We sell automation equipment to machine builders and small workshops from a catalogue. They want one arm that handles parts and also trims them.
We need a floor-standing six-axis robot arm, delivered with a small milling spindle on its tool flange.

1. Volume is 3,000 a year. It is a mid-priced product: cost matters, but downtime at the customer matters more.
2. Reach is 1.65 m from the main vertical axis to the wrist centre. Payload is 20 kg, tools included, with its centre of mass up to 80 mm in front of the flange and 50 mm off its axis.
3. Travel and speed:
   - turning on the base: ±180°, 175°/s
   - shoulder, from upright: −95° to +155°, 175°/s
   - elbow, from level: −180° to +75°, 175°/s
   - forearm roll: ±400°, 360°/s
   - wrist bend: ±120°, 360°/s
   - flange: ±400°, 500°/s
4. Free play at the cutter is 0.2 mm at most.
5. Mass is at most 310 kg with the spindle, without the control cabinet.
6. It stands on our existing anchor pattern of three M16 studs: one 260 mm ahead of the main axis, two 125 mm behind it and 400 mm apart.
7. The tool face follows ISO 9409-1-40-4-M6. The spindle is 1 kW and 3.5 kg, with a 50 mm body and a 60 mm collar. Its own lead and hoses belong to the customer's cell.
8. Our cabinet supplies 400 V three-phase motor power and 24 V. Power, signals and 8 bar air plug in at the base. Air must be available at the upper arm.
9. When power fails, the arm holds its pose. One person can free one axis at a time. Positions are kept for two years without power.
10. If the control fails, base, shoulder and elbow stop mechanically, even at full drive torque.
11. It works in machining halls at 5 to 45 °C with dust, chips and mist: IP54, no oil leaks.
12. Any motor can be changed with the arm on its studs.

## Design

## What full stretch asks of the joints

The worst static pose is the arm straight out. I budget 45 kg for the lower arm, 38 for the elbow housing with its drives, 18 for the forearm and 14 for the wrist. These are estimates, to be weighed.

- Elbow: 9.81 × (20 × 0.97 + 14 × 0.80 + 18 × 0.41 + 38 × 0.04) = 387 N m.
- Shoulder: the same 90 kg sits 0.70 m further out, plus the lower arm at 0.35 m: 9.81 × (39.5 + 63 + 15.8) = 1,160 N m.
- Wrist bend: the load is √(165² + 50²) = 172 mm from the axis, so 34 N m. The flange's drive reacts on this axis with up to 9.8 / 1.55 = 6 N m more.
- Flange: 196 N × 0.05 m = 9.8 N m.

## Where the motors go

| Choice | Taken | Alternative, and why it loses |
|---|---|---|
| Elbow drive | motor and reducer at the elbow | Motor at the shoulder with a parallel rod: the rod meets a dead centre within 180°, and the elbow sweeps 255° |
| Wrist motors | three at the elbow, shafts through the forearm | Two of them (5.2 kg) in the wrist add 41 N m: 428 on a 410 N m elbow. Their cables would also have to follow ±400° |
| Shoulder motor | 11 N m, 171:1 | 4.5 N m needs 1,160 / (4.5 × 0.8) = 322:1, so 9,400 rpm; the motors end at 6,000 |
| Lower arm | one cheek, carried by the reducers' main bearings | A second cheek of 10 kg at mid-length takes 34 N m, half the shoulder's remaining margin |
| Base motor | 150 mm behind the axis | On the axis it fills the one place where cables can pass without being swung round |

The links are 445 mm up and 150 forward to the shoulder, 700 to the elbow, then 115 up and 795 along to the wrist centre.

## Torque and speed, axis by axis

| Axis | Static need, N m | Motor × ratio | Rated / peak, N m | Motor rpm at full speed |
|---|---|---|---|---|
| 1 | none | 11 × 126 | 1,100 / 2,900 | 3,675 |
| 2 | 1,160 | 11 × 171 | 1,225 / 3,060 | 4,990 |
| 3 | 387 | 4.5 × 126 | 410 / 1,030 | 3,675 |
| 4 | 34 | 1.8 × 52.9 | 90 / 220 | 3,180 |
| 5 | up to 40 | 1.8 × 62.1 | 45 / 90 | 3,720 |
| 6 | 9.8 | 1.8 × 60.3 | 18 / 35 | 5,030 |

Axis 1 only accelerates. The stretched arm has about 175 kg m², so 2,900 N m brings it to full speed in 0.2 s.

Axes 1 to 3 use bought cycloidal reducers with built-in main bearings. Twelve M12 screws on a 75 mm radius hold the lower arm. At 50 kN each, friction carries 12 × 50 × 0.12 × 0.075 = 5.4 kN m. On axes 2 and 3, motor and reducer seats are bored in one setting, because the input gear sits on the motor's shaft and must run true in the reducer.

## A full half turn each way

A fixed peg and lug have width. With a 36 mm peg at 172 mm radius they would meet about 12° short of 180°. So the stop pin hangs on a 12 mm shoulder screw and swings 25° each way before it locks. At peak torque it sees 2,900 / 0.172 / cos 25° = 19 kN.

Shoulder and elbow end on rubber dampers, 1° past their travel. The shoulder's 36 × 30 mm face takes 3,060 / 0.154 = 20 kN, or about 20 MPa with its edges rounded.

## Three motions through one forearm

The forearm tube is the output of axis 4. It runs in two angular-contact bearings about 106 mm apart. Inside it, a 25 mm hollow shaft drives axis 5 and a 15 mm solid shaft drives axis 6. No cable runs along the forearm, so ±400° costs nothing.

Bevel pairs turn the motion at the wrist. Each has a shim behind each gear to set its mesh. The spur meshes beyond the motor pinions keep 0.05 mm of backlash on fixed centres. At the axis 5 input gear that is 0.05 / 15.5 = 3.2 mrad, or 0.7 mrad after the bevel pair. I estimate 1.3 mrad for the whole train.

## Pieces and processes at 3,000 a year

| Pieces | Material | Process, and what it asks |
|---|---|---|
| Base, frame, lower arm, forearm tube, fork, tilt housing | ductile iron | sand-cast with cores, then machined; draft, and stock on the seats |
| Arm housing, nose | aluminium A356 | sand-cast, heat-treated to T6, machined |
| Connector box, rear cover | aluminium A380 | die-cast 4 mm shells |
| Gears, countershafts, bevel shafts | 16MnCr5 | turned, some from forgings; hobbed or milled; case-hardened; spur flanks ground, bevels lapped |
| Drive shafts | hardened shaft steel | sawn from ground stock, then machined for keys, seals and snap rings |
| Pivot and seal sleeves, tool flange | 42CrMo4 | turned, hardened, ground |
| Cable tube, presser flanges | C45 | turned |
| Stop pin | S355 | turned, left soft so that it bends in a crash |
| Plates, brackets, cable clamps | DC01 | laser-cut; clamps stamped |
| Spindle adapter and clamp; wrist cover and cap | 6061-T6 | milled; turned |
| Dampers, grommets, liners; gaskets | NBR | moulded; die-cut |
| Measurement board, brake board | FR4 | etched, then fitted with their parts |

The elbow castings are aluminium because the shoulder has room for only (1,225 − 1,160) / (9.81 × 0.7) = 9 kg more there. Iron weighs 2.6 times as much, and the two castings come to about 12 kg. Aluminium grows away from the forearm bearings as it warms: 12 × 10⁻⁶ × 110 × 40 = 0.05 mm at 60 °C. Their seats are therefore 0.06 mm tight.

Bought parts are motors with brakes and resolvers, reducers, bearings, seals, connectors and the spindle, and later the release pack (9).

## Cables and air

Seven lines rise through a 50 mm tube in axis 1. Below it they lie in a loop round the drum, over a metre long between grips, so they twist by less than 180° per metre. Power, signal and air lines continue outside the lower arm to the elbow housing, where the air ends at an outlet. Service loops let the connector plate come out with its plugs in.

## Assembly and service

The frame is built with its reducer and set on the base. Motor 1, the shoulder drive and the lower arm follow. The upper arm and the wrist are built on the bench, and the wrist goes on with dowels and six M8 screws. Harness, covers, oil and the spindle come last.

Motor 1 lifts out with its 104 mm pinion through a 110 mm bore. Motor 3 leaves through a 107 mm square opening under the side hatch. Motor 2 comes off the frame's outer side, and the wrist motors are behind the rear cover. The link must be propped and the oil drained first.

## Check against the brief

1. Volume: the processes suit it. Cost: not costed; castings and bought parts have to be quoted. Downtime: not shown; the life of gears, bearings and seals has to be worked out.
2. Reach: met, 150 + 700 + √(115² + 795²) = 1,653 mm. Payload: not shown until the links are weighed and the arm is tested. On estimated masses the elbow is at 94% and the shoulder at 95% of rated torque, so links 8% too heavy would use up the margin. A full 20 kg at the flange on top of the spindle would take 409 of the elbow's 410 N m.
3. Travel: met at the joints, with three limits. The shoulder sweeps its full range only with the forearm raised. At +155° the elbow lies 189 mm below floor level, so on the floor that end is missed; the buyer must say if a pedestal will do. With the spindle on, the wrist bends its full ±120° only with the flange turned aside, as at +60°; elsewhere this is missed. Question to the buyer: is that enough for trimming? A longer spindle adapter might cure it, but adds play at the cutter. Speed: met for each axis alone, at 5,030 of 6,000 rpm or less. With axis 4 or 5 at full speed against it, the motor of axis 6 would need 6,420 or 7,360 rpm, so the controller must hold axis 6 to 455 or 360°/s then, and to 225°/s against both.
4. Cutter play: missed. 1.3 mrad × 316 mm is about 0.4 mm from axis 5 alone, and even that depends on ground and lapped flanks. In each spur mesh of axes 4 to 6 beyond the motor pinions, one gear must be split and sprung. The springs' force while milling, the width of the teeth, how the halves are held in line while the wrist goes on, and the play left in bevels and reducers have to be worked out; cost and friction rise. The base reducer alone may have no more than 0.2 mm / (1.65 + 0.32) m = 0.10 mrad, or 0.35 arc minutes, as the cutter reaches beyond the wrist; such reducers usually have up to 1, so a tighter one must be found.
5. Mass: met, 276 of 310 kg.
6. Studs: met, 260 mm ahead, 125 behind and 400 apart. Peak shoulder torque pulls about 3,060 / 0.355 = 8.6 kN on one.
7. Tool face: met, four M6 on a 40 mm circle round a 25 mm pilot. Spindle: met, 1 kW and 3.5 kg, its 50 mm body in the clamp.
8. Supply and air: met, with 500 V contacts for the 400 V, pins for the 24 V and the signals, and 8 bar fittings at base and elbow housing.
9. Every motor has a brake, and six buttons free them singly; holding is to be tested. From the cabinet the buttons have 24 V only while its release key is held, which one person can't do from the base, and which is dead in a power failure. So a release pack must come in the box, and isn't in the model yet: a rechargeable battery with a steady 24 V output and a plug for the base's power socket, wired only to the buttons' supply. The cabinet's plug has to come out first, so the motors are off and stay off. A button is rated 2 A; half an hour of that takes 2 × 0.5 = 1 Ah, and the pack needs 2 Ah to allow for age and cold. One person can then prop the link, which sinks when freed, plug the pack in and press a button on the same end of the base. Until then release is missed. The pack must hang near the arm and be recharged twice a year. The backup battery for the positions gives 2.4 Ah / 0.1 mA = 24,000 h, 2.7 years; the current is to be tested.
10. Stops: missed, as the forces above leave out speed: the stretched arm also brings ½ × 175 × 3.05² = 814 J to the pin, and 814 × (6,000 / 3,675)² = 2,170 J if the failed control lets the motor run up to 6,000 rpm. Pin, dampers and lugs must be sized for that speed and torque together before the test. Pin and dampers are replaced after a crash.
11. IP54 and leaks: to be tested. 5 to 45 °C: not shown; the nose's seats grip only up to 60 °C, so its heat and the motors' in a 45 °C hall have to be worked out.
12. Motor changes: met; the tightest ways out are 104 mm through 110 and 94 through 107, and the wrist motors pass each other with 2 mm to spare.

Two more weak spots: the screws between nose and housing press 22 to 25 kN / 137 mm² = 160 to 180 MPa on the aluminium, depending on friction, so each T6 batch is tested for hardness before it is machined. The wrist motors' pads are thicker than the wall around them, so the first castings are X-rayed there.

## What to do next

The model below has none of these changes yet.

1. Rework the stops (10). The model can't be released before, as people could be hurt.
2. Rework the wrist gears, choose a tighter base reducer (4) and measure the play. This holds up the model too.
3. Ask the buyer about the wrist's bend and the pedestal (3). The model must wait for the answer, as a longer adapter would also add play.
4. Add the release pack (9) and weigh the links (2).

design.py (build123d, millimetres) builds the pieces and their assembly, and ends with product, the parts list, where each made piece names the folder of its shop programs. Its other words: bodies: what moves as one, the first standing still; joins: how the copies of a body hold; joints: a tree, each at 0 in the pose drawn; stops: copies that meet at the end of a range; loops: pins that close a linkage; couples: gears, screws, belts and cables; followers: pushed along until they touch; cables: drawn only; order: each copy with the way it comes from, and how far; show: about six seconds of the product at work; stands: false if it is held, hung or bolted down; mounted: what a wall, door or bench holds; pushed: stays until it is moved on; yearly: how many are made in a year; spec: the ratings, loads, sizes and flows of such a product; drives: what moves each axis; tools: tool points with their payload; tolerances: datums, sizes and fits that matter, by piece. Part 1 of 5:

FILE: design.py
"""Six-axis industrial arm, 20 kg at 1.65 m, with a milling spindle."""
import functools
import math
from typing import NamedTuple

from build123d import *


X, Y, Z, BACK, NEAR, DOWN = (1, 0, 0), (0, 1, 0), (0, 0, 1), (-1, 0, 0), (0, -1, 0), (0, 0, -1)


def on(point, out, spin=0):
    """A frame on a face: z points out of it."""
    return Plane(point, x_dir=Y if out[0] else Z if out[1] else X, z_dir=out).location * Rot(0, 0, spin)


def polar(radius, angle, centre=(0, 0)):
    return centre[0] + radius * math.cos(math.radians(angle)), centre[1] + radius * math.sin(math.radians(angle))


def evenly(count, first=0):
    return [first + 360 * k / count for k in range(count)]


def ring(centre, out, radius, angles):
    return [tuple((on(centre, out) * Pos(*polar(radius, a))).position) for a in angles]


def square(centre, out, side):
    return ring(centre, out, side / math.sqrt(2), evenly(4, 45))


def mirrored(half):
    """An outline that is symmetric across its second axis, from the corners of one side."""
    return [*half, *[(-p[0], *p[1:]) for p in reversed(half) if p[0]]]


class Holes(NamedTuple):
    at: list  # mouths
    out: tuple  # normal of the face that they enter
    d: float  # major diameter if tapped
    depth: float
    kind: str = "drilled"  # tapped, fine (pitch 1), reamed


class Seat(NamedTuple):
    at: list
    out: tuple
    steps: list  # (diameter, depth), widest first
    groove: tuple = ()  # for a circlip: diameter, depth of its lower flank, width
    pressed: tuple = ()  # numbers of the inner steps that take a ring, and so have a lead-in


class Lug(NamedTuple):
    """A stop lug that is cast along y; its outline runs clockwise round its top."""
    outline: list
    root: float
    top: float
    draft: float


class Motor(NamedTuple):
    side: float
    length: float
    pilot: float
    holes: float  # side of the screws' square
    screw: float
    flange: float
    shaft: float
    reach: float


class Reducer(NamedTuple):
    """z runs from the case's mounting face to the output."""
    outer: float
    flange: float
    pilot: float
    back: float
    carrier: float
    output: float
    case_r: float
    case_screw: float
    case_grip: float
    output_r: float
    output_screw: float
    output_angles: list
    hollow: float


class Spur(NamedTuple):
    module: float
    teeth: int
    start: float
    end: float
    shift: float = 0
    backlash: float = 0.025  # off each tooth: a mesh stays free with its centres 0.07 too close

    @property
    def tip(self):
        return self.module * (self.teeth + 2 + 2 * self.shift)


class Bevel(NamedTuple):
    """The cone's apex is the origin, the teeth lie toward +z."""
    module: float
    teeth: int
    mate: int
    face: float
    backlash: float = 0.005  # off each tooth, as the shims set it


# ---- Axes
SHOULDER_X, SHOULDER_Z, LOWER_ARM, ELBOW_UP, FOREARM, FLANGE_X = 150, 445, 700, 115, 795, 85
HEADING = 90  # the base's front foot points along +y
POSE = (-2, -40, 39.5, 38, 26.5, -41)
RANGES = ((-180, 180), (-95, 155), (-180, 75), (-400, 400), (-120, 120), (-400, 400))
OVERRUN = {2: 1, 3: 1, 5: 1}  # from the ends of the controller's range to the stops
SPEEDS = (175, 175, 175, 360, 360, 500)
PAYLOAD = 20

# ---- Shop and standard sizes
DRAFT, LEAD_IN, TIGHT, SNUG, LIGHT, PLAY, WIDE_PLAY = 1.2, 0.5, 0.03, 0.01, 0.004, 0.04, 0.15
PILOT_PLAY = 0.02  # h6 in H6: motor and reducer together put an input gear 0.02 off centre at most
PITCH = {3: 0.5, 4: 0.7, 5: 0.8, 6: 1, 8: 1.25, 10: 1.5, 12: 1.75, 16: 2}
CLEAR = {3: 3.4, 4: 4.5, 5: 5.5, 6: 6.6, 8: 9, 10: 11, 12: 13.5, 16: 18.5}
CAP_HEAD = {3: (5.5, 2.5), 4: (7, 3), 5: (8.5, 4), 6: (10, 5), 8: (13, 6), 10: (16, 8), 12: (18, 10)}  # ISO 4762: head, key
BEARING = {"6000": (10, 26, 8), "6001": (12, 28, 8), "6002": (15, 32, 9), "6201": (12, 32, 10), "6300": (10, 35, 11), "6805": (25, 37, 7),
           "61814": (70, 90, 10), "71916": (80, 110, 16), "71917": (85, 120, 18), "tilt": (40, 65, 10), "flange": (30, 55, 10),
           "NK1816": (18, 26, 16), "NK1516": (15, 23, 16), "HK1516": (15, 21, 16), "HK1512": (15, 21, 12)}
SEAT = {size: outside - SNUG for size, (_, outside, _) in BEARING.items()}  # the bores that grip the outer rings
SEAT |= {size: BEARING[size][1] - 2 * TIGHT for size in ("71916", "71917")}  # the aluminium nose is warmed to take these, and grips them up to 60 C
SEAT |= {size: BEARING[size][1] - 0.024 for size in ("NK1816", "NK1516", "HK1516", "HK1512")}  # N6: the fit alone holds a needle bearing's ring
SEAL = {1: (60, 80, 8), 4: (100, 120, 12), 5: (48, 58, 4), 6: (50, 58, 4), "Pivot": (28, 37, 4), "Tube": (25, 32, 4), "Shaft": (15, 21, 3)}
CIRCLIP = {28: (29.4, 1.2, 1.3, 2.9), 32: (33.7, 1.2, 1.3, 3.2), 110: (112.3, 2.5, 2.65, 4)}  # DIN 472, the last a snap ring SB: groove, thickness, slot, width
SHAFT_RING = (14.5, 1.2, 1.3, 1.5)  # snap ring SW 15, likewise
SHIMS = {12: (18, 0.5), 15: (21, 0.5), 30: (37, 0.5), 40: (47, 1)}  # bore: outside, nominal thickness; one behind each bevel gear sets its depth of mesh
KEY = {4: (2.5, 1.8), 6: (3.5, 2.8), 8: (4, 3.3)}  # DIN 6885: depth in the shaft and in the hub
KEY_WIDTH, SHORT_KEY, LONG_KEY, PIN_GRIP, CLINCH_HOLE = 4, 10, 18, 0.02, 6.4
# Keyed hubs go on cold and oiled. In the wrist they are SNUG, and a stud in the shaft's end thread draws them on.
HUB_FIT = 0.001  # the others are pressed, tight by this share of the bore: the fit alone carries the peak torque
COUNTER_FIT = {4: 2 * HUB_FIT, 5: HUB_FIT, 6: HUB_FIT}  # the short hub of the counter wheel is tighter on axis 4
DOWEL, DOWEL_SUNK = (6, 30), 10  # they guide nose and wrist before journals and teeth enter
DOWEL_POSITION = 0.03  # each pair of their holes is reamed in one set-up with the bearing seats, and gauged
CORD, RING_Z, RING_GROOVE = 2, -3.4, (1.5, 2.8)  # O-rings on the pilots of motors and reducers; depth and width squeeze them by a quarter
GASKET, SPACER, SPACER_HOLE, RUBBER_GRIP = 2, 1.6, 12.5, 1.2  # a washer at each screw lets a cover squeeze its gasket by a fifth
# After hardening, spur flanks are ground and bevel pairs lapped. Hob and mill cut the finished flank here
PRESSURE_ANGLE = 20
BEVEL_SHIFT, BEVEL_ADDENDUM, BEVEL_DEDENDUM = 0.25, 0.88, 1.02

# ---- Motors and reducers
LARGE = Motor(122, 284, 110, 102, 8, 14, 24, 35)
MEDIUM = Motor(94, 160, 80, 78, 6, 10, 19, 35)
SMALL = Motor(70, 140, 50, 58, 5, 8, 14, 16)
SHAFT_SHOULDER, SHAFT_TAP = 5, 20  # a centre screw draws the gear of each larger motor against this shoulder
MOTOR_SEAM, PRY_SLOT, PRY_SLOT_PITCH = 220, (14, 8, 8), 62
SWING = Reducer(288, 50, 208, 28, 184, 58, 113, 8, 30, 76, 12, evenly(9, 20), 79)
SHOULDER = Reducer(221, 20, 186, 46, 172, 37, 101.5, 10, 20, 75, 12, [a + b for a in evenly(3) for b in (-27, -9, 9, 27)], 19)
ELBOW = Reducer(159, 20, 133, 34, 112, 33, 73, 6, 14, 45, 8, [a + b for a in evenly(3, 60) for b in (-27, -9, 9, 27)], 19)
RATIO = {1: 63, 2: 171, 3: 126}
CASE_ANGLES = evenly(16, 11.25)
ELBOW_PIN_HOLE = Holes(ring((0, 0, ELBOW.flange), Z, ELBOW.case_r, [22.5]), Z, 5, 10)
RING_PINS = 40

# ---- Base
BASE_WALL, BASE_REAR, BASE_HALF, BASE_TOP, BASE_DECK, BASE_CEILING = 10, -285, 156, 198, 168, 138
SKIRT = [(0, 22, 196), (93, 22, 194), (124, 10, 184), (BASE_DECK, 10, 182)]  # height, middle and radius: it bulges forward under a conical shoulder
DRUM = [(0, 0), (230, 0), (230, 118), (132, 136, 30), (104, 160, 6), (102, BASE_DECK), (0, BASE_DECK)]
DRUM_ROOM = [(0, -5), (230, -5), (230, 107), (128, 126, 10), (108, BASE_CEILING, 8), (0, BASE_CEILING)]
RIB, RIB_WIDTH, RIB_ANGLES = [(98, 140), (98, 163), (124, 162, 10), (150, 146, 40), (178, 138, 3), (179, 120), (135, 128)], 23, [22.5 * k for k in range(-7, 8)]
REAR_BOX = [(BASE_REAR, 0), (BASE_REAR, BASE_TOP + 2), (-206, BASE_TOP + 2), (-163, 129, 8), (-105, 124), (-100, 0)]
REAR_BEVEL = [REAR_BOX[0], REAR_BOX[1], (-222, BASE_TOP + 2), (-163, 104, 8), (-105, 99), REAR_BOX[-1]]  # the same outline at the box's sides
REAR_ROOM = [(BASE_REAR - 5, 0), (BASE_REAR - 5, BASE_TOP), (-217, BASE_TOP), (-168, 116), (-95, 112), (-95, 0)]
REAR_SCOOP = [(160, 134), (186, 140, 10), (197, 158, 20), (207, 205), (160, 205)]
SCOOP_WALL = [(150, 122), (193, 130, 16), (207, 155), (218, 205), (150, 205)]
FEET = [(0, 260, 60, 287), (122, 236, 52, 267), (238, 236, 52, 267)]  # angle, stud radius, half width, reach
FOOT_HEIGHT, WEB_HEIGHT = 34, 26
FRONT_CHEEK = [(200, 20), (200, 88), (222, 88, 5), (246, 38, 12), (262, 30), (262, 20)]
# The near side foot, x outward: its toe sweeps on into the rear box as a web, and its two cheeks are one buttress with a pocket for the nut.
SIDE_SOLE, SIDE_TOP = [(150, -70), (226, -106), (276, -24, 175), (260, 54, 8), (150, 63)], [(70, -1), (70, FOOT_HEIGHT), (-56, FOOT_HEIGHT, 40), (-110, WEB_HEIGHT - 3), (-110, -1)]
BUTTRESS = [(FOOT_HEIGHT - 3, 254, 52), (38, 236, 52), (48, 224, 52), (85, 205, 51), (118, 188, 49), (123, 181, 47)]  # height, reach, half width
NUT_POCKET = mirrored([(30, FOOT_HEIGHT - 0.5, 8), (35, 130)])
TOE_STEPS = Seat([(-96, side * 244, 0) for side in (-1, 1)], DOWN, [(54, 5)])
STUDS = Holes([(*polar(r, a), FOOT_HEIGHT - 2) for a, r, _, _ in FEET], Z, CLEAR[16], FOOT_HEIGHT)
STUD_FACES = Seat([(x, y, FOOT_HEIGHT) for x, y, _ in STUDS.at], Z, [(36, 2)])
CARRIER_RING = 92
CARRIER_SEAT = Seat([(0, 0, BASE_DECK)], Z, [(SWING.carrier, 4), (CARRIER_RING + 2 * CORD, 4 + RING_GROOVE[0]), (SEAL[1][1], 13.5), (66, 31)], pressed=(2,))
CARRIER_HOLES = Holes(ring((0, 0, BASE_CEILING + 2), DOWN, SWING.output_r, SWING.output_angles), DOWN, CLEAR[12], 25)
CARRIER_FACES = Seat([(x, y, BASE_CEILING) for x, y, _ in CARRIER_HOLES.at], DOWN, [(24, 2)])
# The reducer lies below the frame's drain coupling. It empties through the deck, between seal and O-ring, to a plug in a web between two ribs
SUMP_ANGLE, SUMP_Z, SUMP_R, SUMP_FACE, SUMP_FLOOR = (RIB_ANGLES[10] + RIB_ANGLES[11]) / 2, 149, 43.5, 127, BASE_DECK - CARRIER_SEAT.steps[1][1]
SUMP_WEB, SUMP_WEB_Z = [(100, -18, 3), (SUMP_FACE, -18, 3), (SUMP_FACE, 18, 3), (100, 18, 3)], (132, 159)
SUMP_PORT = Holes([(*polar(SUMP_FACE, SUMP_ANGLE), SUMP_Z)], (*polar(1, SUMP_ANGLE), 0), 10, 10, "fine")
SUMP_WAYS = [Holes(SUMP_PORT.at, SUMP_PORT.out, 9, 85), Holes([(*polar(SUMP_R, SUMP_ANGLE), SUMP_FLOOR)], Z, 4, SUMP_FLOOR - SUMP_Z)]
BOX_SCREWS = [(y, z) for y in (-144, 144) for z in (22, 162)]
BOX_TAPS = Holes([(BASE_REAR, y, z) for y, z in BOX_SCREWS], BACK, 6, 14, "tapped")
BASE_FLOOR, FLOOR_OPENING, BOTTOM_COVER, BOTTOM_Z = (12, 22), 240, 280, 14
BOTTOM_SEAT = Seat([(0, 0, BASE_FLOOR[0])], DOWN, [(BOTTOM_COVER + 4, BOTTOM_Z - BASE_FLOOR[0])])
BOTTOM_TAPS = Holes(ring((0, 0, BOTTOM_Z), DOWN, (FLOOR_OPENING + BOTTOM_COVER) / 4, evenly(8, 22.5)), DOWN, 5, 10, "tapped")
# Each brake button lies in a well of its own, below the iron's face, and the guard has to be lifted off first
GUARD_AT, GUARD, GUARD_PEGS, BUTTON, BUTTON_LENGTH, WELL = (-246, 98), (60, 68, 8), (-28, 28), 12, 20, (17, 4)
BUTTON_WELLS = Seat([(GUARD_AT[0] + x, GUARD_AT[1] + y, BASE_TOP) for y in (20, 0, -20) for x in (-12, 12)], Z, [WELL])
BUTTON_HOLES = Holes([(x, y, BASE_TOP - WELL[1]) for x, y, _ in BUTTON_WELLS.at], Z, BUTTON + 0.2, 7)
PEG_HOLES = Holes([(GUARD_AT[0], GUARD_AT[1] + y, BASE_TOP) for y in GUARD_PEGS], Z, 6, 5)
# The harness plate stands across the rear box; its split gland takes the pull and twist of the lines. Its x runs across, y up
HARNESS_X, HARNESS_PLATE, HARNESS_SHEET, GLAND_Z, GLAND, GLAND_FLATS = -205, (-140, 60, 34, 114), 4, 74, 63, 70
HARNESS_POSTS, HARNESS_POST = (-50, 50), (18, 16, 110)
HARNESS_SCREWS = [(y, z) for y in HARNESS_POSTS for z in (46, 100)]
HARNESS_TAPS = Holes([(HARNESS_X, y, z) for y, z in HARNESS_SCREWS], BACK, 6, 11, "tapped")
BRAKE_BOARD, BRAKE_BOARD_AT, BRAKE_POSTS = (76, 66), (-98, GLAND_Z), [(x, y) for x in (-33, 33) for y in (-28, 28)]
BRAKE_PLUG, BUTTON_PLUGS = (0, -25), [(10 * k - 25, 19) for k in range(6)]
COIL_PLUG, COIL_PINS, PLUG_PITCH = (33, 0), 12, 2.5  # on the edge toward the gland, with two pins for each brake coil
# Diameter and place in the cable tube: power, signals and air for the upper arm, then power and resolver of axes 1 and 2
IN_TUBE = [(15, -12, 8), (15, -12, -8), (13, 1, -16), (9, 3, 15), (9, 13, 10), (6, 15, -1), (6, 14, -10)]
CABLE_BORE, TUBE_GROMMET, GROMMET_FLANGE, TUBE_MOUTH = 50, 15, (58, 3), BASE_CEILING + 12
# From the tube's mouth to the gland the lines lie in a greased loop round the drum: over a metre between their grips shares the twist of axis 1
SLACK_LOOP, LOOP_STATIONS = [(-14, 32, 76), (9, 108, 47), (76, 134, 48), (173, 0, 53), (77, -141, 46), (3, -144, 49), (-133, -19, 72)], 18
EARTH_TAP, EARTH_WASHER = Holes([(-262, 33, BASE_TOP)], Z, 6, 13, "tapped"), (6.4, 18, 1.4)
SCALE_R, SCALE_WIDTH, SCALE_Z, SCALE_ENDS = 140, 16, 165, (162, 198)  # calibration plate of axis 1
MOUND = [(122, 186, 57, 20), (134, 173, 56, 17), (150, 160, 54, 13), (161, 152, 53, 10), (SCALE_Z, 148, 52, 8)]  # the slope under it: height, radius, half width, corner
SCALE_TAPS = Holes([(*polar(SCALE_R, a), SCALE_Z) for a in SCALE_ENDS], Z, 4, 9, "tapped")
BASE_STOP = [(124, -194, -135, 50, 26), (146, -190, -143, 30, 18), (165, -187, -150, 15, 9), (183, -182, -154, 6.5, 5), (186, -179, -157, 4, 3)]  # height, both ends, half width, corner
NICHE, PRY_NOTCH, TOE_NOTCH_X, BASE_PIP = 36, (-250, -5, 30), 233, (-209, 0, BASE_TOP - 8)
BASE_DIMPLES = [Holes([(*polar(165, a), 143) for a in RIB_ANGLES[1:-1]], Z, 6, 3), Holes([(x, y, BASE_TOP) for x, y in ((-276, -22), (-276, -136), (-229, -136))], Z, 5, 1.5)]

# ---- Connector box; its z runs rearward from the gasket, x across, y up
BOX_DEPTH, BOX_HALF, BOX_LOW, BOX_HIGH, SHELL = 86, 153, 10, 196, 4
BOX_WINDOW, PLATE, PLATE_Y = (250, 98), (280, 140, 4), 108
PLATE_SCREWS = [(x, PLATE_Y + y) for x in (-110, 0, 110) for y in (-61, 61)]
PLATE_TAPS = Holes([(x, y, BOX_DEPTH) for x, y in PLATE_SCREWS], Z, 5, 11, "tapped")
POWER_AT, POWER_CUT, POWER_SCREWS = (-92, 108), (36, 66), [(x, y) for x in (-16, 16) for y in (-41.5, 41.5)]
# The 10 B frame has three module places: a double module for the phases, and a single one for the thermistors and the brake board's feed
MODULE = (34, 14.6)
PHASE_MODULE_Y, CONTROL_MODULE_Y = -MODULE[1] / 2, MODULE[1]
PHASE_PINS = [(6.5 * x, PHASE_MODULE_Y + 7 * y) for x in range(-2, 3) for y in (-1.5, -0.5, 0.5, 1.5)]
CONTROL_PINS = [(5 * (k - (count - 1) / 2), CONTROL_MODULE_Y + y) for y, count in ((-4, 6), (0, 5), (4, 6)) for k in range(count)]
EARTH_TERMINALS = [(x, 28) for x in (-12, -4, 4, 12)]  # on the back of the frame
SIGNAL_AT, SIGNAL_THREAD, AIR_AT, AIR_THREAD = (104, 84), 25, (104, 121), 16
BOARD, BOARD_AT, BOARD_POSTS, STANDOFF = (110, 90), (-7, 108), [(x, y) for x in (-50, 50) for y in (-40, 40)], 10
BATTERY, BATTERY_AT, BATTERY_EARS = (52, 17, 17), (87, 146), 62
BOARD_PLUGS = {"controller": (45, 16), "battery": (45, -16), 1: (-45, 14), 2: (-45, -14), 3: (-12, 35)}
PCB, PLUG_HEIGHT = 1.6, 2

# ---- Frame, about axis 1
FRAME_Z, FRAME_TOP, MOTOR_1, SHOULDER_Y, MOTOR_2_Y = 222, 297, (-150, 0, 309), -126, -22
TURNTABLE = [(0, FRAME_Z), (145, FRAME_Z), (148, 230, 8), (147, 266, 30), (133, FRAME_TOP - 2, 12), (0, FRAME_TOP + 1)]
GEAR_ROOM = [(0, FRAME_Z - 5), (101, FRAME_Z - 5), (101, 252), (128, 258, 6), (122, 286, 8), (56, 286), (53, 280), (0, 280)]
UPRIGHT = [(-68, 280), (-64, 428, 40), (52, 560, 90), (262, 556, 110), (262, 385, 60), (200, 322, 30), (196, 280)]
UPRIGHT_NEAR, UPRIGHT_FAR, FRAME_WALL, DRUM_R, DRUM_BLEND, POT_R = -52, 50, 10, 115, 12, 88
REAR_LUG = Lug([(-2, 364, 4), (30, 381, 4), (62, 359, 4), (23, 340, 4)], UPRIGHT_NEAR + 4, -88, 5)
FRONT_LUG = REAR_LUG._replace(outline=[(128, 268, 6), (128, 342, 6), (SHOULDER_X, 342, 6), (SHOULDER_X, 268, 6)], root=-30)  # its flank
FRONT_SWEEP = [(-30, 84, 40), (UPRIGHT_NEAR + 1, 72, 30), (-58, 44, 22), (-70, 21, 12), (-84, 6, 3), (FRONT_LUG.top, 0, 0)]  # y, and how far the lug runs out rearward and downward
HAUNCH, HAUNCH_Y = [(-63, 330, 10), (20, 330, 10), (20, 457, 10), (-67, 457, 10)], (-10, UPRIGHT_FAR)  # the square shoulder behind the upright
# The stop pin hangs on a shoulder screw that lies in both cheeks of its slot. The base's lug tilts it until it meets the slot's end, 2 degrees past either end of axis 1.
PIN_X, PIN_Z, PIN_D, PIN_LENGTH, PIN_STEM, PIN_TILT, PIN_FACE = 172, 250, 36, 88, 28, 25, 200  # its hinge
PIN_SLOT = round(PIN_STEM / math.cos(math.radians(PIN_TILT)) + 2 * (PIN_Z - FRAME_Z) * math.tan(math.radians(PIN_TILT)), 1), PIN_STEM + 0.4, 47
PIN_SHOULDER, PIN_THREAD, PIN_HEAD = (12, 50), (10, 16), (18, 8)  # ISO 7379: diameters and lengths
PIN_EYE = Holes([(PIN_STEM / 2, 0, 0)], X, PIN_SHOULDER[0] + 0.1, PIN_STEM)
DRAIN_AT = (-192, -25, 243)
TIE_LUGS, TIE_Z = (211, 240, 120), 260
SWING_SEAT = Seat([(0, 0, FRAME_Z)], DOWN, [(SWING.pilot, 32), (SEAT["61814"], 67), (82, 68), (58, 78)], pressed=(1,))
SWING_TAPS = Holes(ring((0, 0, FRAME_Z), DOWN, SWING.case_r, CASE_ANGLES), DOWN, 8, 18, "tapped")
PIN_HOLE = Seat([(PIN_FACE, 0, PIN_Z)], X, [PIN_SHOULDER])
PIN_TAP = Holes([(PIN_FACE - PIN_SHOULDER[1], 0, PIN_Z)], X, PIN_THREAD[0], PIN_THREAD[1] + 2.5, "tapped")
DRAIN_TAP = Holes([DRAIN_AT], DOWN, 10, 21, "fine")
MOTOR_1_SEAT = Seat([MOTOR_1], Z, [(LARGE.pilot, 16)])
MOTOR_1_TAPS = Holes(square(MOTOR_1, Z, LARGE.holes), Z, 8, 19, "tapped")
TIE_HOLES = Holes([(*polar(159, a), TIE_Z) for a in TIE_LUGS], Z, 7, 8)
SHOULDER_SEAT = Seat([(SHOULDER_X, SHOULDER_Y, SHOULDER_Z)], NEAR, [(SHOULDER.pilot, 48), (LARGE.pilot, MOTOR_2_Y - SHOULDER_Y + 3)])  # reducer and motor share one bore
SHOULDER_TAPS = Holes(ring(SHOULDER_SEAT.at[0], NEAR, SHOULDER.case_r, CASE_ANGLES), NEAR, 10, 23, "tapped")
MOTOR_2_SEAT = Seat([(SHOULDER_X, MOTOR_2_Y, SHOULDER_Z)], Y, [(LARGE.pilot, 16)])
MOTOR_2_TAPS = Holes(square(MOTOR_2_SEAT.at[0], Y, LARGE.holes), Y, 8, 19, "tapped")
FRAME_CLAMPING = Holes([(-15, UPRIGHT_NEAR, 330), (20, UPRIGHT_NEAR, 470)], NEAR, 6, 12)  # hold the casting on the machine
FRAME_PORTS = [Holes([(-40, 92, FRAME_TOP - 2)], Z, 10, 11, "fine"), Holes(ring(MOTOR_2_SEAT.at[0], Y, 73, (0, 180)), Y, 10, 30, "fine")]
FILL_FACE = Seat([(-40, 92, FRAME_TOP)], Z, [(20, 2)])
PINION_1, CENTRE_GEAR, GEAR_1_Z = Spur(2, 50, 0, 17, backlash=0.05), Spur(2, 100, 0, 16, backlash=0.05), 262
PINION_1_SINK = MOTOR_1[2] - GEAR_1_Z - LARGE.reach - 0.5
CENTRE_HOLES = Holes(ring((0, 0, 10), Z, 47, evenly(6)), Z, CLEAR[6], 11)
CENTRE_SINKS = Seat([(x, y, CENTRE_GEAR.end) for x, y, _ in CENTRE_HOLES.at], Z, [(11, 6)])

# ---- Cable brackets: x across the cables, y along them
SHEET, BRACKET_BOLTS, CLAMP_SCREWS = 3, [(-31, 32), (31, 32)], [(-30, 0), (30, 0)]
BRACKET = mirrored([(41, -12, 3), (41, 43, 9), (21, 43, 9), (21, 14, 4)])
FRAME_PLATE = [*BRACKET[:4], (-41, 14, 3), BRACKET[-1]]
CLAMP_SHEET, CLAMP_WIDTH, CLAMP_SPAN, CLAMP_INSIDE, CLAMP_HEIGHT = 1.5, 20, 74, 37, 35
BUNDLE = [(15, 8, 7), (15, -8, 7), (13, 0, -8)]  # power, signals, air: diameter and place
CLAMP_HOLE, CLAMP_EYE, CLAMP_EYES = 6, 4, [(-7, 0), (7, 0)]
ARM_FACE, ARM_BOSS = -215, 5
FRAME_BRACKET = on((10, -152, 256), NEAR, 20)
ARM_BRACKETS = [on((2, ARM_FACE - ARM_BOSS, 134), NEAR, -90), on((8, ARM_FACE - ARM_BOSS, 548), NEAR, 48)]
FRAME_BRACKET_TAPS = Holes([tuple((FRAME_BRACKET * Pos(*p)).position) for p in BRACKET_BOLTS[1:]], NEAR, 8, 12, "tapped")
TURN_R, TURN_Z = 167, 236  # the harness round the frame
HARNESS_TIE, WRAP_TURNS, WRAP_GAP = (-14, -236, 470), 20, 0.15  # along the lower arm; the gap is a share of the spiral wrap's pitch
TIE = [(161, 260.1, 1), (171, 260.1, 2), (182, 248, 6), (182, 219, 8), (163, 219, 8), (151, 232, 6), (151, 243, 6), (161, 252, 2)]

# ---- Lower arm: z along it, from axis 2
ARM_WALL, ARM_PARTING, ARM_BELLY, HUB_2_R, HUB_3_R, HUB_2_Y, HUB_3_Y = 8, -174, -124, 101, 67, -160, -168
HUB_2_FACE, HUB_3_FACE, HUB_2_SEAT, HUB_3_SEAT = -187, -199, -178, -191
BELLY = mirrored([(90, 124, 14), (71, 570, 14)]), mirrored([(70, 200, 14), (60, 490, 14)])
HUB_2_SCOOP = mirrored([(0, -78, 44), (56, -22, 44), (60, 24, 8), (125, 34), (125, -125)])
HUB_3_SCOOP = mirrored([(95, 790), (95, 668), (36, 674, 8), (22, 692, 12), (21, 721, 18)])
ARM_WINDOWS = [mirrored([(0, 90, 60), (52, 72, 9), (40, 53, 9)]), mirrored([(0, 634, 40), (32, 645, 12), (32, 669, 12)]), mirrored([(17, 205, 15), (17, 405, 15)])]
HUB_2 = Seat([(0, HUB_2_Y, 0)], Y, [(SHOULDER.carrier, 3)])
HUB_3 = Seat([(0, HUB_3_Y, LOWER_ARM)], Y, [(ELBOW.carrier, 3)])
HUB_2_HOLES = Holes(ring((0, HUB_2_SEAT, 0), NEAR, SHOULDER.output_r, SHOULDER.output_angles), NEAR, CLEAR[12], 16)
HUB_3_HOLES = Holes(ring((0, HUB_3_SEAT, LOWER_ARM), NEAR, ELBOW.output_r, ELBOW.output_angles), NEAR, CLEAR[8], 21)
HUB_2_SINKS = Seat([(x, HUB_2_FACE, z) for x, _, z in HUB_2_HOLES.at], NEAR, [(20, HUB_2_SEAT - HUB_2_FACE)])
HUB_3_SINKS = Seat([(x, HUB_3_FACE, z) for x, _, z in HUB_3_HOLES.at], NEAR, [(16, HUB_3_SEAT - HUB_3_FACE)])
ELBOW_PORT = Holes([(0, ARM_FACE, LOWER_ARM)], NEAR, 17, 45)
ARM_MOUNTS = Holes([(x, ARM_FACE - ARM_BOSS, z) for x in (-55, 55) for z in (200, 400)], NEAR, 8, 16, "tapped")
ARM_BRACKET_TAPS = Holes([tuple((b * Pos(*p)).position) for b in ARM_BRACKETS for p in BRACKET_BOLTS], NEAR, 8, 16, "tapped")
ARM_CLAMPING = Holes([(0, ARM_BELLY, z) for z in (225, 385)], Y, 8, 10)  # hold the casting on the machine
DAMPER, DAMPER_AT, DAMPER_PITCH = (76, 30, 8), (94, -158, 258), 48
DAMPER_TAPS = Holes([(*DAMPER_AT[:2], DAMPER_AT[2] + s * DAMPER_PITCH / 2) for s in (-1, 1)], X, 5, 11, "tapped")
# Four moulded dampers, 90 Shore A, on the arm's inner side end axes 2 and 3. The lug covers the whole face, at about 20 MPa under peak torque;
# they are replaced after a crash. Their screws lie in an ear, beyond the lug's reach.
STOP_DAMPER = {2: (36, 30, 30), 3: (22, 25, 24)}  # the face along the lug's flank and along the axis, thickness
STOP_EAR, STOP_PITCH, STOP_FLARE, STOP_MARGIN, STOP_HEEL = (17, 8), 14, 3, 4, 14

# ---- Arm housing and nose: x along the forearm, from axis 3
HOUSING_REAR, HOUSING_FRONT, HOUSING_HALF, HOUSING_WALL = -120, 138, 110, 7
GEAR_WALL, MOTOR_X, ELBOW_Y, MOTOR_3_Y, HATCH_Y, CHIN_X = (54, 66), 51, -138, -58, 118, 100
HOUSING_SECTION = mirrored([(HOUSING_HALF, -110), (HOUSING_HALF, 205, 16), (95, 227, 16), (0, 229, 900)])
HOUSING_SIDE = [(-128, 245), (-128, 62, 20), (-66, -92, 60), (36, -90, 60), (CHIN_X, -66, 16), (CHIN_X, -20, 3), (160, -4, 16), (160, 245)]
MOTOR_ROOM = [(-125, 230), (-125, 56), (-116, 54), (-61, -84, 54), (35, -82, 54), (CHIN_X - 10, -60, 8), (CHIN_X - 10, -4, 5), (GEAR_WALL[0], -1), (GEAR_WALL[0], 230)]
NOSE_FLANGE = [(-108, 206, 14), (-93, 225, 14), (93, 225, 14), (108, 206, 14), (108, 14, 12), (92, 0, 12), (8, 0, 12), (-20, 26, 12), (-92, 38, 12), (-108, 50, 12)]
OIL_ROOM = [(-100, 217, 42), (100, 217, 42), (100, 13, 42), (22, 13, 12), (-12, 37, 20), (-50, 52, 30), (-100, 92, 30)]
HOOK = Lug([(57, 65, 4), (84, 104, 5), (129, 103, 4), (129, 88, 4), (98, 88, 6), (91, 74, 8), (96, 57, 6), (119, 63, 8), (132, 56, 4), (132, 36, 4), (104, 23, 4), (88, 48, 20)], 5 - HOUSING_HALF, -145, 3)
HOUSING_PIP = Pos(-93, -85, -21) * Rot(0, -112, 0)
LUG, LUG_AT = [(-90, -40), (-92, -104, 20), (-52, -104, 18), (-25, -60)], (-70, -85)
ELBOW_SEAT = Seat([(0, ELBOW_Y, 0)], NEAR, [(ELBOW.pilot, 36), (MEDIUM.pilot, MOTOR_3_Y - ELBOW_Y + 3)])  # reducer and motor share one bore
ELBOW_TAPS = Holes(ring(ELBOW_SEAT.at[0], NEAR, ELBOW.case_r, CASE_ANGLES), NEAR, 6, 18, "tapped")
ELBOW_DRAIN = Holes([(-12, -93, -89)], DOWN, 10, 34, "fine")
MOUNTS = [(-67, 185), (-67, 105), (95, 185)]
HOUSING_MOUNTS = [Holes([(x, s * (HOUSING_HALF + 4), z) for x, z in MOUNTS], (0, s, 0), 8, 9, "tapped") for s in (-1, 1)]
LUG_TAP = Holes([(LUG_AT[0], -HOUSING_HALF - 2, LUG_AT[1])], NEAR, 10, 26, "tapped")
MOTOR_3_SEAT = Seat([(0, MOTOR_3_Y, 0)], Y, [(MEDIUM.pilot, 14)])
MOTOR_3_TAPS = Holes(square(MOTOR_3_SEAT.at[0], Y, MEDIUM.holes), Y, 6, 17, "tapped")
HATCH, HATCH_OPENING = 156, 107
HATCH_TAPS = Holes(ring((0, HATCH_Y, 0), Y, 68, evenly(4)), Y, 5, 11, "tapped")
AIR_OUTLET = Holes([(-84, HOUSING_HALF, 53)], Y, AIR_THREAD + 0.5, 10)
NOSE_SCREWS = [(-95, 206), (0, 214), (95, 206), (97, 115), (95, 18), (-2, 25), (-97, 60)]
NOSE_DOWELS = [(-99, 115), (99, 92)]
NOSE_RELIEFS = Holes([(HOUSING_FRONT, y, z) for y, z in NOSE_SCREWS], X, CLEAR[8], 12)  # the threads start deep, so that each screw stretches over three diameters
NOSE_TAPS = Holes(NOSE_RELIEFS.at, X, 8, 31, "tapped")
HOUSING_DOWELS = Holes([(HOUSING_FRONT, y, z) for y, z in NOSE_DOWELS], X, DOWEL[0] - PIN_GRIP, DOWEL_SUNK + 1, "reamed")
COVER_SCREWS = [(-92, 206), (92, 206), (97, 80), (-97, 80)]
COVER_TAPS = Holes([(HOUSING_REAR, y, z) for y, z in COVER_SCREWS], BACK, 6, 16, "tapped")
COVER = [(0, 106, 47, 223, 26), (10, 104, 57, 221, 26), (18, 99, 72, 216, 26), (23, 86, 88, 205, 24), (26, 58, 108, 186, 20)]  # depth, half width, bottom, top, corner
GROMMET_AT, GROMMET, GROMMET_HOLES = (12, -40), (62, 26, 10), (0, -18, 17)
STAY_Y, STAY_FOOT, STAY_X, STAY_NEAR, STAY_LEAF = 52, 46, 236, -36, (-57, -18)  # its leaf is bent across the arm, and carries the clamp on its rear face
STAY = [(CHIN_X + 2 * SHEET, -26), (158, -26, 8), (205, -76, 4), (215, STAY_LEAF[1], 4), (STAY_X - SHEET, STAY_LEAF[1]), (STAY_X - SHEET, STAY_LEAF[0]),
        (221, -98, 6), (190, -98, 8), (150, -56, 8), (CHIN_X + 2 * SHEET, -56)]
STAY_CLAMP, STAY_EYE = on((STAY_X, 4, -30), BACK, 180), Holes([(STAY_X, -14, -48)], BACK, CLAMP_HOLE, SHEET + 1)
STAY_TAPS = Holes([(CHIN_X, STAY_Y + y, -41) for y in (21, 37)], X, 6, 13, "tapped")
NOSE_R, NOSE_END, NOSE_PLATE, NOSE_SEAT_X = 76, 291, 166, 148
NOSE_CORNER = [(84, 168, 9), (120, 158, 3), (120, 235, 3), (84, 235, 3)]  # the recess round each upper screw
NOSE_HOLES = Holes([(HOUSING_FRONT, y, z) for y, z in NOSE_SCREWS], BACK, CLEAR[8], 13)
# Nose and housing are T6. At 35 N m each screw presses 180 MPa on its spot face, through a hardened washer.
SPOT_FACE, WASHER_8 = (18, 2), (8.4, 16, 1.6)
NOSE_FACES = Seat([(NOSE_SEAT_X + SPOT_FACE[1], y, z) for y, z in NOSE_SCREWS], X, [SPOT_FACE])
NOSE_PINS = HOUSING_DOWELS._replace(out=BACK, d=DOWEL[0] + PILOT_PLAY, depth=DOWEL[1] - DOWEL_SUNK + 1)
REAR_BEARING_X, FRONT_BEARING_X = 153, 258
NOSE_CLIP_X = REAR_BEARING_X + BEARING["71916"][2]  # a circlip is the rear shoulder, so that one chucking bores both seats
NOSE_REAR = Seat([(HOUSING_FRONT, 0, ELBOW_UP)], BACK, [(SEAT["71916"], 48)], (CIRCLIP[110][0], NOSE_CLIP_X + CIRCLIP[110][1] - HOUSING_FRONT, CIRCLIP[110][2]))
NOSE_FRONT = Seat([(NOSE_END, 0, ELBOW_UP)], X, [(SEAT["71917"], NOSE_END - FRONT_BEARING_X), (111, 44)])

# ---- Spur trains of axes 4, 5 and 6; lengths count from axis 3
# Each motor is pushed across its pilot's play until its mesh is just free.
MOTOR_PINION, COUNTER_WHEEL = Spur(1, 12, 68, 80, 0.4), Spur(1, 78, 69, 79, -0.4)
COUNTER = {4: Spur(1.25, 14, 111, 137, 0.4), 5: Spur(1.25, 22, 96, 108), 6: Spur(1.25, 28, 83, 95)}
WHEEL = {4: Spur(1.25, 114, 112, 136, -0.4), 5: Spur(1.25, 106, 97, 107), 6: Spur(1.25, 100, 84, 94)}
COUNTER_AT = {n: polar(80, a, (0, ELBOW_UP)) for n, a in ((4, 135), (5, 45), (6, -45))}
MOTOR_AT = {n: polar(45, a, COUNTER_AT[n]) for n, a in ((4, -95), (5, 175), (6, 100))}
MOTOR_SEATS = Seat([(MOTOR_X, *p) for p in MOTOR_AT.values()], BACK, [(SMALL.pilot, 16)])
MOTOR_PAD = SMALL.holes + 9
MOTOR_TAPS = Holes([p for c in MOTOR_SEATS.at for p in square(c, BACK, SMALL.holes)], BACK, 5, 10, "tapped")
COUNTER_SEATS = Seat([(GEAR_WALL[1], *p) for p in COUNTER_AT.values()], X, [(SEAT["6000"], 8), (20, 9)])
NOSE_BEARING = {4: "6300", 5: "6000", 6: "6000"}
NOSE_SEATS = [Seat([(HOUSING_FRONT, *COUNTER_AT[4])], BACK, [(SEAT["6300"], 11), (28, 12)]), Seat([(HOUSING_FRONT, *COUNTER_AT[n]) for n in (5, 6)], BACK, COUNTER_SEATS.steps)]
HOUSING_CLAMPING = Holes([(GEAR_WALL[0], -40, 203), (GEAR_WALL[0], -30, 66)], BACK, 10, 15, "fine")  # hold the casting on the machine and are plugged then
# Filled to the upper plug with the forearm level, gear room and nose hold 2.2 litres and a tenth of air; the wheel of every mesh then dips in any pose.
HOUSING_PORTS = Holes([(90, HOUSING_HALF, 17), (76, HOUSING_HALF, 200)], Y, 10, 12, "fine")  # drain; fill and level
OIL_WAYS = Holes(HOUSING_PORTS.at, Y, 8, 55)
PINION_SHANK = 8 - 2 * SNUG  # bonded into the motor's shaft with retaining compound, which leaves no play; a spring pin backs the bond
BARREL, NECK, NECK_X, COUNTER_SHOULDER = 20, 15, 97, 12.5  # the neck of countershaft 4 is the run-out for the hob
# Its teeth are ground thinner toward the nose, and crowned, so that they bear evenly as the shaft bends: 880 MPa at rated torque, 1470 at peak
LEAD_CORRECTION, CROWNING = 0.01, 0.004  # drawn straight
PINION_PIN_X, COUNTER_KEY_X = 61, 73
PUSH = 0.003  # h5: the countershafts go into their bearings by hand, so no press works through the balls

# ---- Forearm tube: x from axis 3
# With the two angular contact bearings seated, the step from the inner ring down to the tube's end is gauged on each arm.
SHIM, PRELOAD = 2, 0.02  # its shim is then ground to that step less the preload; the bearings are drawn preloaded
TUBE_REAR, JOINT_X, SEALING_PLATE = REAR_BEARING_X + SHIM, -148, 0.5  # the wrist's joint face counts from the wrist centre
TUBE_END = FOREARM + JOINT_X - SEALING_PLATE
TUBE_SKIN = [(0, 292), (75, 292), (74, 300, 8), (64, 311, 14), (47, 316, 12), (45, 575), (0, 575)]
TUBE_JOURNALS = [(80 + SNUG, REAR_BEARING_X + 17), (83, FRONT_BEARING_X), (85 + SNUG, 276), (93, 278), (100, 292)]
TUBE_BORE, TUBE_FLAT, TUBE_FLAT_X, TUBE_WALL = 56, 39, 345, 6
TUBE_REGISTER = Seat([(TUBE_REAR, 0, 0)], BACK, [(TUBE_BORE, 13)])
WHEEL_4_WEB, WHEEL_4_RECESS, SPIGOT_END, SPIGOT_RING_X = 120, 84, TUBE_REAR + 12, TUBE_REAR + 4  # an O-ring on the spigot and a seal in it keep the tube dry
SPIGOT_RING = TUBE_BORE - 2 * RING_GROOVE[0]
TUBE_ROOM = [(0, 140), (25, 140), (25, 180), (32, 190), (32, 274), (41, 286), (41, 310), (40.5, 330), (39, 535), (31, 555), (31, 569, 10), (14, 583), (14, 660), (0, 660)]
WRIST_SECTION = mirrored([(0, -55, 300), (69, -49, 14), (77, 0, 100), (69, 49, 14), (0, 55, 300)])
FLARE = [(548, 0.45, 0.56), (562, 0.53, 0.7), (590, 0.76, 0.86), (620, 1, 1)]  # x, and the share of the wrist section's width and height
WRIST_SCREWS, WRIST_GRIP = [(y, s * z) for s in (-1, 1) for y, z in ((-58, 38), (0, 46), (58, 38))], 27
PINION_Y, SHAFT_BEARING_X, WRIST_DOWELS = 52, (128, 593), [(30, 42), (-30, -42)]
TUBE_SEAL_X, REAR_SEAL_X = [x - SEAL["Tube"][2] - 0.5 for x in (SHAFT_BEARING_X[1], SPIGOT_END)]
TUBE_SEATS = [Seat([(TUBE_END, 0, 0)], X, [(77, 22), (44, 45), (SEAT["6805"], TUBE_END - SHAFT_BEARING_X[1]), (SEAL["Tube"][1], TUBE_END - TUBE_SEAL_X)], pressed=(2, 3)),
              Seat([(TUBE_END, y, 0) for y in (-PINION_Y, PINION_Y)], X, [(40, 22), (16, 28)])]
TUBE_PINS = NOSE_PINS._replace(at=[(TUBE_END, y, z) for y, z in WRIST_DOWELS], out=X)
TUBE_HOLES = Holes([(TUBE_END, y, z) for y, z in WRIST_SCREWS], X, CLEAR[8], WRIST_GRIP + 1)
WHEEL_4_HOLES = Holes(ring((0, 0, WHEEL_4_WEB), DOWN, 34, evenly(8)), DOWN, CLEAR[6], 34)
TUBE_TAPS = Holes(ring((TUBE_REAR, 0, 0), BACK, 34, evenly(8)), BACK, 6, 14, "tapped")

# ---- Wrist: about its centre
GAP, NEAR_GAP, GAP_X, CAP_Y, LID_Y, NEAR_R, FAR_R = 35, 37, -114, -88, 86, 47, 58
NEAR_ARM = [(JOINT_X + 8, 76, 68, 51), (-100, 71, 62, 49), (-20, 68, 57, 45)]  # x, outer face at the middle and at the edge, half height
FAR_ARM = [(JOINT_X + 8, 36, 74, 50), (-98, 40, 75, 50), (-80, 43, 83, 52), (-4, 54, 84, 56)]  # x, inner face at the edge, outer face, half height
CROTCH, CROTCH_R = [(GAP_X - 1, 0.93, 0.98), (GAP_X + 20, 0.85, 0.88)], 16  # like FLARE; the blend between the arms
FORK_RIB = [(-136, -60), (-136, -74), (-25, CAP_Y + 2), (-25, -60)]
# Each bevel pinion runs in a needle bearing right behind its teeth, and is located by a ball bearing; the bore between them is relieved
NEEDLE, NEEDLE_AT, LOCATING, INPUT_HUB = {5: "NK1816", 6: "NK1516"}, {5: 51, 6: 37}, {5: "6002", 6: "6001"}, 144
PINION_ROOM = {5: (25.25, 112.5), 6: (22, 128)}  # its floor backs the pinion while the ball bearing is pressed on
PINION_SEATS = [Seat([(JOINT_X, y, 0)], BACK,
                     [(SEAT[LOCATING[n]], -JOINT_X - INPUT_HUB + BEARING[LOCATING[n]][2]), (BEARING[NEEDLE[n]][1] + 0.5, -JOINT_X - NEEDLE_AT[n] - 18), (SEAT[NEEDLE[n]], -JOINT_X - NEEDLE_AT[n]), PINION_ROOM[n]],
                     (CIRCLIP[clip][0], 4.05, CIRCLIP[clip][2]), (2,)) for n, y, clip in ((5, PINION_Y, 32), (6, -PINION_Y, 28))]
HUB_RECESS = Seat([(JOINT_X, 0, 0)], BACK, [(62, 24)])
FORK_TAPS = Holes([(JOINT_X, y, z) for y, z in WRIST_SCREWS], BACK, 8, 19, "tapped")
FORK_DOWELS = HOUSING_DOWELS._replace(at=[(JOINT_X, y, z) for y, z in WRIST_DOWELS], out=BACK)
# The wrist has its own oil: two plugs in the cover fill and drain it, and the three other chambers have a drain each
FORK_PORTS = [Holes([(0, -57, -NEAR_R)], DOWN, 10, 20, "fine"), Holes([(JOINT_X + 14, 16, -53.5)], DOWN, 10, 32, "fine")]
# A screwed presser flange clamps the outer ring of each crossed roller bearing on its shoulder, with 18 kN at 1.3 N m a screw, and stays clear of the housing
CLAMP_RELIEF, TILT_RING_Y, FLANGE_RING_X = 0.3, 51, 64

TILT_PRESSER, TILT_PRESSER_FLAT = (87, 58, 6.5), JOINT_X + PINION_ROOM[5][1]  # outside, bore, thickness; the flat clears the pinion
FAR_SEAT = Seat([(0, LID_Y, 0)], Y, [(100, 29), (TILT_PRESSER[0], LID_Y - TILT_RING_Y + CLAMP_RELIEF), (SEAT["tilt"], 45), (SEAL[5][1], 53)], pressed=(1, 2, 3))
TILT_PRESSER_TAPS = Holes(ring((0, TILT_RING_Y - CLAMP_RELIEF, 0), Y, 38, evenly(10, -90)[1:]), Y, 3, 8, "tapped")
TILT_PRESSER_SINKS = Seat([(z, x, TILT_RING_Y + TILT_PRESSER[2]) for x, _, z in TILT_PRESSER_TAPS.at], Z, [(6.5, 3)])
TILT_PRESSER_HOLES = Holes(TILT_PRESSER_SINKS.at, Z, CLEAR[3], TILT_PRESSER[2] + 0.5)
PIVOT_SEAT, PIVOT_COLLAR, PIVOT_END, PIVOT_TOP, CROSS_BEARING, CROSS_END = 38, 50, 24.5, 60.5, 47, 78
NEAR_SEAT = Seat([(0, CAP_Y, 0)], NEAR, [(60, 8), (58.5, -CAP_Y - PIVOT_COLLAR), (PIVOT_SEAT, 1 - CAP_Y - NEAR_GAP)], pressed=(2,))
LID_TAPS = Holes(ring((0, LID_Y, 0), Y, 54, evenly(8, 22.5)), Y, 4, 9, "tapped")
LID_THICK = 5
LID_PORTS = Holes(ring((0, 0, LID_Y + LID_THICK), Z, 36, evenly(2)), Z, 10, 10, "fine")
TILT_HALF, TILT_NEAR, TILT_R, TILT_NOSE_R, TILT_NOSE = 33, 35, 38, 32.5, 76
COLLAR_R, COLLAR_X, COLLAR_END, PRESSER_BORE = 36, 52, 68, 51  # the presser flange of axis 6 ends the nose, and carries its seal
PRESSER_RING, PRESSER_RING_ROOM = (55, 1.5), (57.4, 1.8)
# The output gear lies between two bearings: its tail reaches past the cross shaft into a needle bearing in the tilt housing's rear wall
TAIL_X, TAIL_NECK, TAIL_FLOAT = -16, 17, 0.5
TILT_NOSE_SEAT = Seat([(COLLAR_END, 0, 0)], X, [PRESSER_RING_ROOM, (SEAT["flange"], COLLAR_END - FLANGE_RING_X + BEARING["flange"][2]), (49, 61), (44, COLLAR_END - TAIL_X)], pressed=(1,))
TAIL_SEAT = Seat([(TAIL_X, 0, 0)], X, [(SEAT["HK1512"], BEARING["HK1512"][2])])
COLLAR_TAPS = Holes(ring(TILT_NOSE_SEAT.at[0], X, TILT_NOSE_R, evenly(8, 22.5)), X, 3, 9.5, "tapped")
FLANGE_PRESSER_HOLES = Holes([(y, z, TILT_NOSE) for _, y, z in COLLAR_TAPS.at], Z, CLEAR[3], TILT_NOSE - COLLAR_END)
TILT_NEAR_SEAT = Seat([(0, -TILT_NEAR, 0)], NEAR, [(SEAT["6805"], TILT_NEAR - PIVOT_END), (35, 22)])
TILT_PILOT = Holes([(0, 19, 0)], NEAR, 16, 15, "reamed")  # centres the crown wheel, in line with the bearing seat across from it
TILT_TAPS = Holes(ring((0, TILT_HALF, 0), Y, 14, evenly(6)), Y, 6, 20, "tapped")
TILT_PORT = Holes([(43, 0, -TILT_NOSE_R)], DOWN, 10, 10, "fine")
TILT_PADS, TILT_PAD_NEAR = ((12, 56, 20, 25), (52, 41, 26, 28), (108, 47, 20, 28)), -3  # angle from the rear, reach, width, far end
TILT_PAD_HOLES = Holes([tuple((Rot(0, TILT_PADS[0][0], 0) * Pos(-r, TILT_PAD_NEAR, z)).position) for r, z in ((50, -4), (43, 4))], NEAR, 4, 6, "tapped")
STOP_R, STOP_GROOVE, TILT_STOP = 25, (9, 4), (8, 18)  # a pin in the fork meets the ends of a groove in the tilt housing
TILT_STOP_HOLE = Holes([(STOP_R, -PIVOT_COLLAR, 0)], NEAR, TILT_STOP[0] - PIN_GRIP, PIVOT_COLLAR - NEAR_GAP + 1, "reamed")
CROWN_BACK, CROWN_HUB = 17, {5: 47, 6: 22}
# To change a shim or a seal, a stud and a bridge across the fork draw crown wheel 5 by its thread; a puller's jaws go behind the collar of crown wheel 6.
PULLER_RELIEF, PULLER_COLLAR = Holes([(0, 0, CROWN_BACK)], Z, CLEAR[10], 14), (30, 4)
PULLER_TAP = Holes(PULLER_RELIEF.at, Z, 10, 30, "tapped")
CROWN_HOLES = Holes(ring((0, 0, CROWN_BACK), Z, 14, evenly(6)), Z, CLEAR[6], 37)
CROWN = {5: Bevel(1.75, 56, 12, 13), 6: Bevel(1.5, 38, 12, 8)}  # the wrist's gearing
PINION = {n: b._replace(teeth=b.mate, mate=b.teeth) for n, b in CROWN.items()}
CROSS_PINION, OUTPUT_GEAR = Bevel(1.5, 20, 31, 9.5), Bevel(1.5, 31, 20, 9.5)
DRIVE = {5: Spur(1, 73, 627, 635), 6: Spur(1, 68, 637, 645)}  # from axis 3
INPUT = {5: Spur(1, 31, 160, 168), 6: Spur(1, 36, 150, 158)}  # back from the wrist centre
DRIVE_SHAFT = {5: (25, 18, 107, 625), 6: (15, 0, 67.5, 660.5)}  # outside, bore, ends
HUB_ENDS = (70, 658)  # of the two gears on the solid shaft, where a circlip backs each
SHAFT_SEAL_X = DRIVE_SHAFT[5][3] - 2 * SEAL["Shaft"][2]  # two seals back to back: one lip faces the wrist's oil, the other the arm housing's
SHAFT_KEYS, CROSS_KEY = {5: (117.5, 609), 6: (82, 647)}, 67.5
INPUT_KEY = {5: (156, LONG_KEY), 6: (151, SHORT_KEY)}  # middle and length
# ISO 9409-1-40-4-M6
FLANGE_D, FLANGE_PILOT, FLANGE_CIRCLE = 50, 25, 40
TOOL_TAPS = Holes(ring((0, 0, FLANGE_X), Z, FLANGE_CIRCLE / 2, evenly(4, 45)), Z, 6, 11, "tapped")
TOOL_DOWEL = Holes(ring((0, 0, FLANGE_X), Z, FLANGE_CIRCLE / 2, [-90]), Z, 6, 7, "reamed")
FLANGE_SINKS = Seat(ring((0, 0, FLANGE_X - 6), Z, 7, evenly(3)), Z, [(10, 5)])
FLANGE_HOLES = Holes([(x, y, FLANGE_X - 11) for x, y, _ in FLANGE_SINKS.at], Z, CLEAR[5], 6)
OUTPUT_END = 69
OUTPUT_TAPS = Holes([(x, y, OUTPUT_END) for x, y, _ in FLANGE_SINKS.at], Z, 5, 13, "tapped")
OUTPUT_DOWEL = Holes(ring((0, 0, OUTPUT_END), Z, 9.5, [60]), Z, 4, 5, "reamed")
FLANGE_DOWEL = Holes([(x, y, FLANGE_X - 6) for x, y, _ in OUTPUT_DOWEL.at], Z, 4 - PIN_GRIP, 11, "reamed")

# ---- Zero marks: with an axis at 0 its two reamed holes lie in one plane, and take the pins of the calibration gauge
ZERO_MARKS = {axis: [Holes([at], out, 4, 4, "reamed") for at in pair] for axis, out, pair in (
    (2, X, [(SHOULDER_X + DRUM_R - 1, SHOULDER_Y + 8, SHOULDER_Z), (HUB_2_R, ARM_PARTING, 0)]),
    (3, Z, [(0, ARM_PARTING, LOWER_ARM + HUB_3_R), (0, ELBOW_Y + 8, ELBOW.outer / 2 + 3)]),
    (4, Y, [(NOSE_END - 8, NOSE_R - 1, ELBOW_UP), (NOSE_END + 5.5, NOSE_R - 1.5, 0)]),
    (5, DOWN, [(0, -NEAR_GAP - 5, -NEAR_R - 1), (0, 10 - TILT_NEAR, 1 - TILT_R)]),
    (6, Z, [(46, 0, TILT_NOSE_R)]))}
ZERO_MARKS[6].append(ZERO_MARKS[6][0]._replace(at=[(0, FLANGE_D / 2, FLANGE_X - 4)], out=Y))

# ---- Spindle and holder: about the flange's centre, z along the spindle
WEDGE, ADAPTER_FRONT, ADAPTER_HEEL, ADAPTER_GRIP, ADAPTER_PILOT = 20, 20, (9, -80), 7, FLANGE_PILOT - 3 * PLAY
FLANGE_IN_HOLDER = Rot(0, WEDGE, 0) * on((-FLANGE_X, 0, 0), X)
# The clamp's two diagonal cheeks straddle the adapter; a dowel carries its weight, and one screw draws it home.
SPINDLE_X, SPINDLE_Z, HOLDER_HALF, HOLDER_FRONT, HOLDER_Z, CHANNEL, SLIT = 65, -14, 42, 102, (-87, -24), 64, 2
ADAPTER_WIDTH, ADAPTER_CROWN = CHANNEL - 2 * WIDE_PLAY, polar(28, 90 - WEDGE)
ADAPTER = [ADAPTER_CROWN, (15, ADAPTER_CROWN[1]), (ADAPTER_FRONT, HOLDER_Z[1]), (ADAPTER_FRONT, ADAPTER_HEEL[1]), ADAPTER_HEEL, polar(-30, 90 - WEDGE)]
ADAPTER_HEAD = [(ADAPTER_WIDTH / 2, HOLDER_Z[1]), (24, 12), (9, 29)]  # above the clamp its sides draw in round the flange
HOLDER_SIDE = [(ADAPTER_FRONT - 3, HOLDER_Z[0]), (HOLDER_FRONT - 8, HOLDER_Z[0]), (HOLDER_FRONT, HOLDER_Z[0] + 8), (HOLDER_FRONT, HOLDER_Z[1] - 22), (HOLDER_FRONT - 22, HOLDER_Z[1]), (-12, HOLDER_Z[1]), (-29, -41)]
HOLDER_FACETS, PINCH_EAR = [(48, -HOLDER_HALF), (62, -40), (93, -30), (HOLDER_FRONT, -18)], (78, 28)
HOLDER_SCREW_Z, HOLDER_GRIP, SCREW_RECESS = -70, 9, 16
ADAPTER_HOLES = Holes([(ADAPTER_FRONT, 0, HOLDER_SCREW_Z)], X, CLEAR[8], HOLDER_GRIP + 1)
HOLDER_TAPS = Holes(ADAPTER_HOLES.at, BACK, 8, 13, "tapped")
HOLDER_DOWEL = Holes([(ADAPTER_FRONT, 0, -38)], BACK, 6 - PIN_GRIP, 7, "reamed")
SPARE_SEAT = Seat([(16, -HOLDER_HALF, -54)], NEAR, [(22, 4)])
SPARE_TAPS = Holes(ring(SPARE_SEAT.at[0], NEAR, 17, (0, -60, -120, 180)), NEAR, 4, 5, "tapped")
PINCH_HOLES = Holes([(PINCH_EAR[0], 35, z) for z in (-72, -40)], X, CLEAR[5], PINCH_EAR[0] - SPINDLE_X - SLIT / 2)
PINCH_TAPS = Holes([(SPINDLE_X - SLIT / 2, y, z) for _, y, z in PINCH_HOLES.at], X, 5, 13, "tapped")
SPINDLE_D, SPINDLE_NOSE, SPINDLE_TOP = 50, -158, 92
SPINDLE = [(SPINDLE_D, HOLDER_Z[1] - SPINDLE_Z), (60, 24), (62, 72), (64, SPINDLE_TOP)]
COLLET, CUTTER = [(12, -174), (17, -164), (14, SPINDLE_NOSE + 20)], [(3, -212), (5, -196), (6, -166)]
COLLET_END, CUTTER_TIP, SPINDLE_SEAM = -178, -238, -150


# ======== Features that many pieces share

def outline(corners):
    """A flat face from corners (x, y) or (x, y, radius)."""
    points, runs = [Vector(c[0], c[1]) for c in corners], []
    for k, (corner, p) in enumerate(zip(corners, points)):
        if len(corner) < 3:
            runs.append([p])
            continue
        a, b = (points[k - 1] - p).normalized(), (points[(k + 1) % len(points)] - p).normalized()
        half, r = math.acos(a.dot(b)) / 2, corner[2]
        runs.append([p + a * (r / math.tan(half)), p + (a + b).normalized() * (r / math.sin(half) - r), p + b * (r / math.tan(half))])
    edges = []
    for run, after in zip(runs, runs[1:] + runs[:1]):
        edges += [Edge.make_three_point_arc(*run)] if len(run) > 1 else []
        edges.append(Edge.make_line(run[-1], after[0]))
    face = Face(Wire(edges))
    return face if face.normal_at().Z > 0 else -face
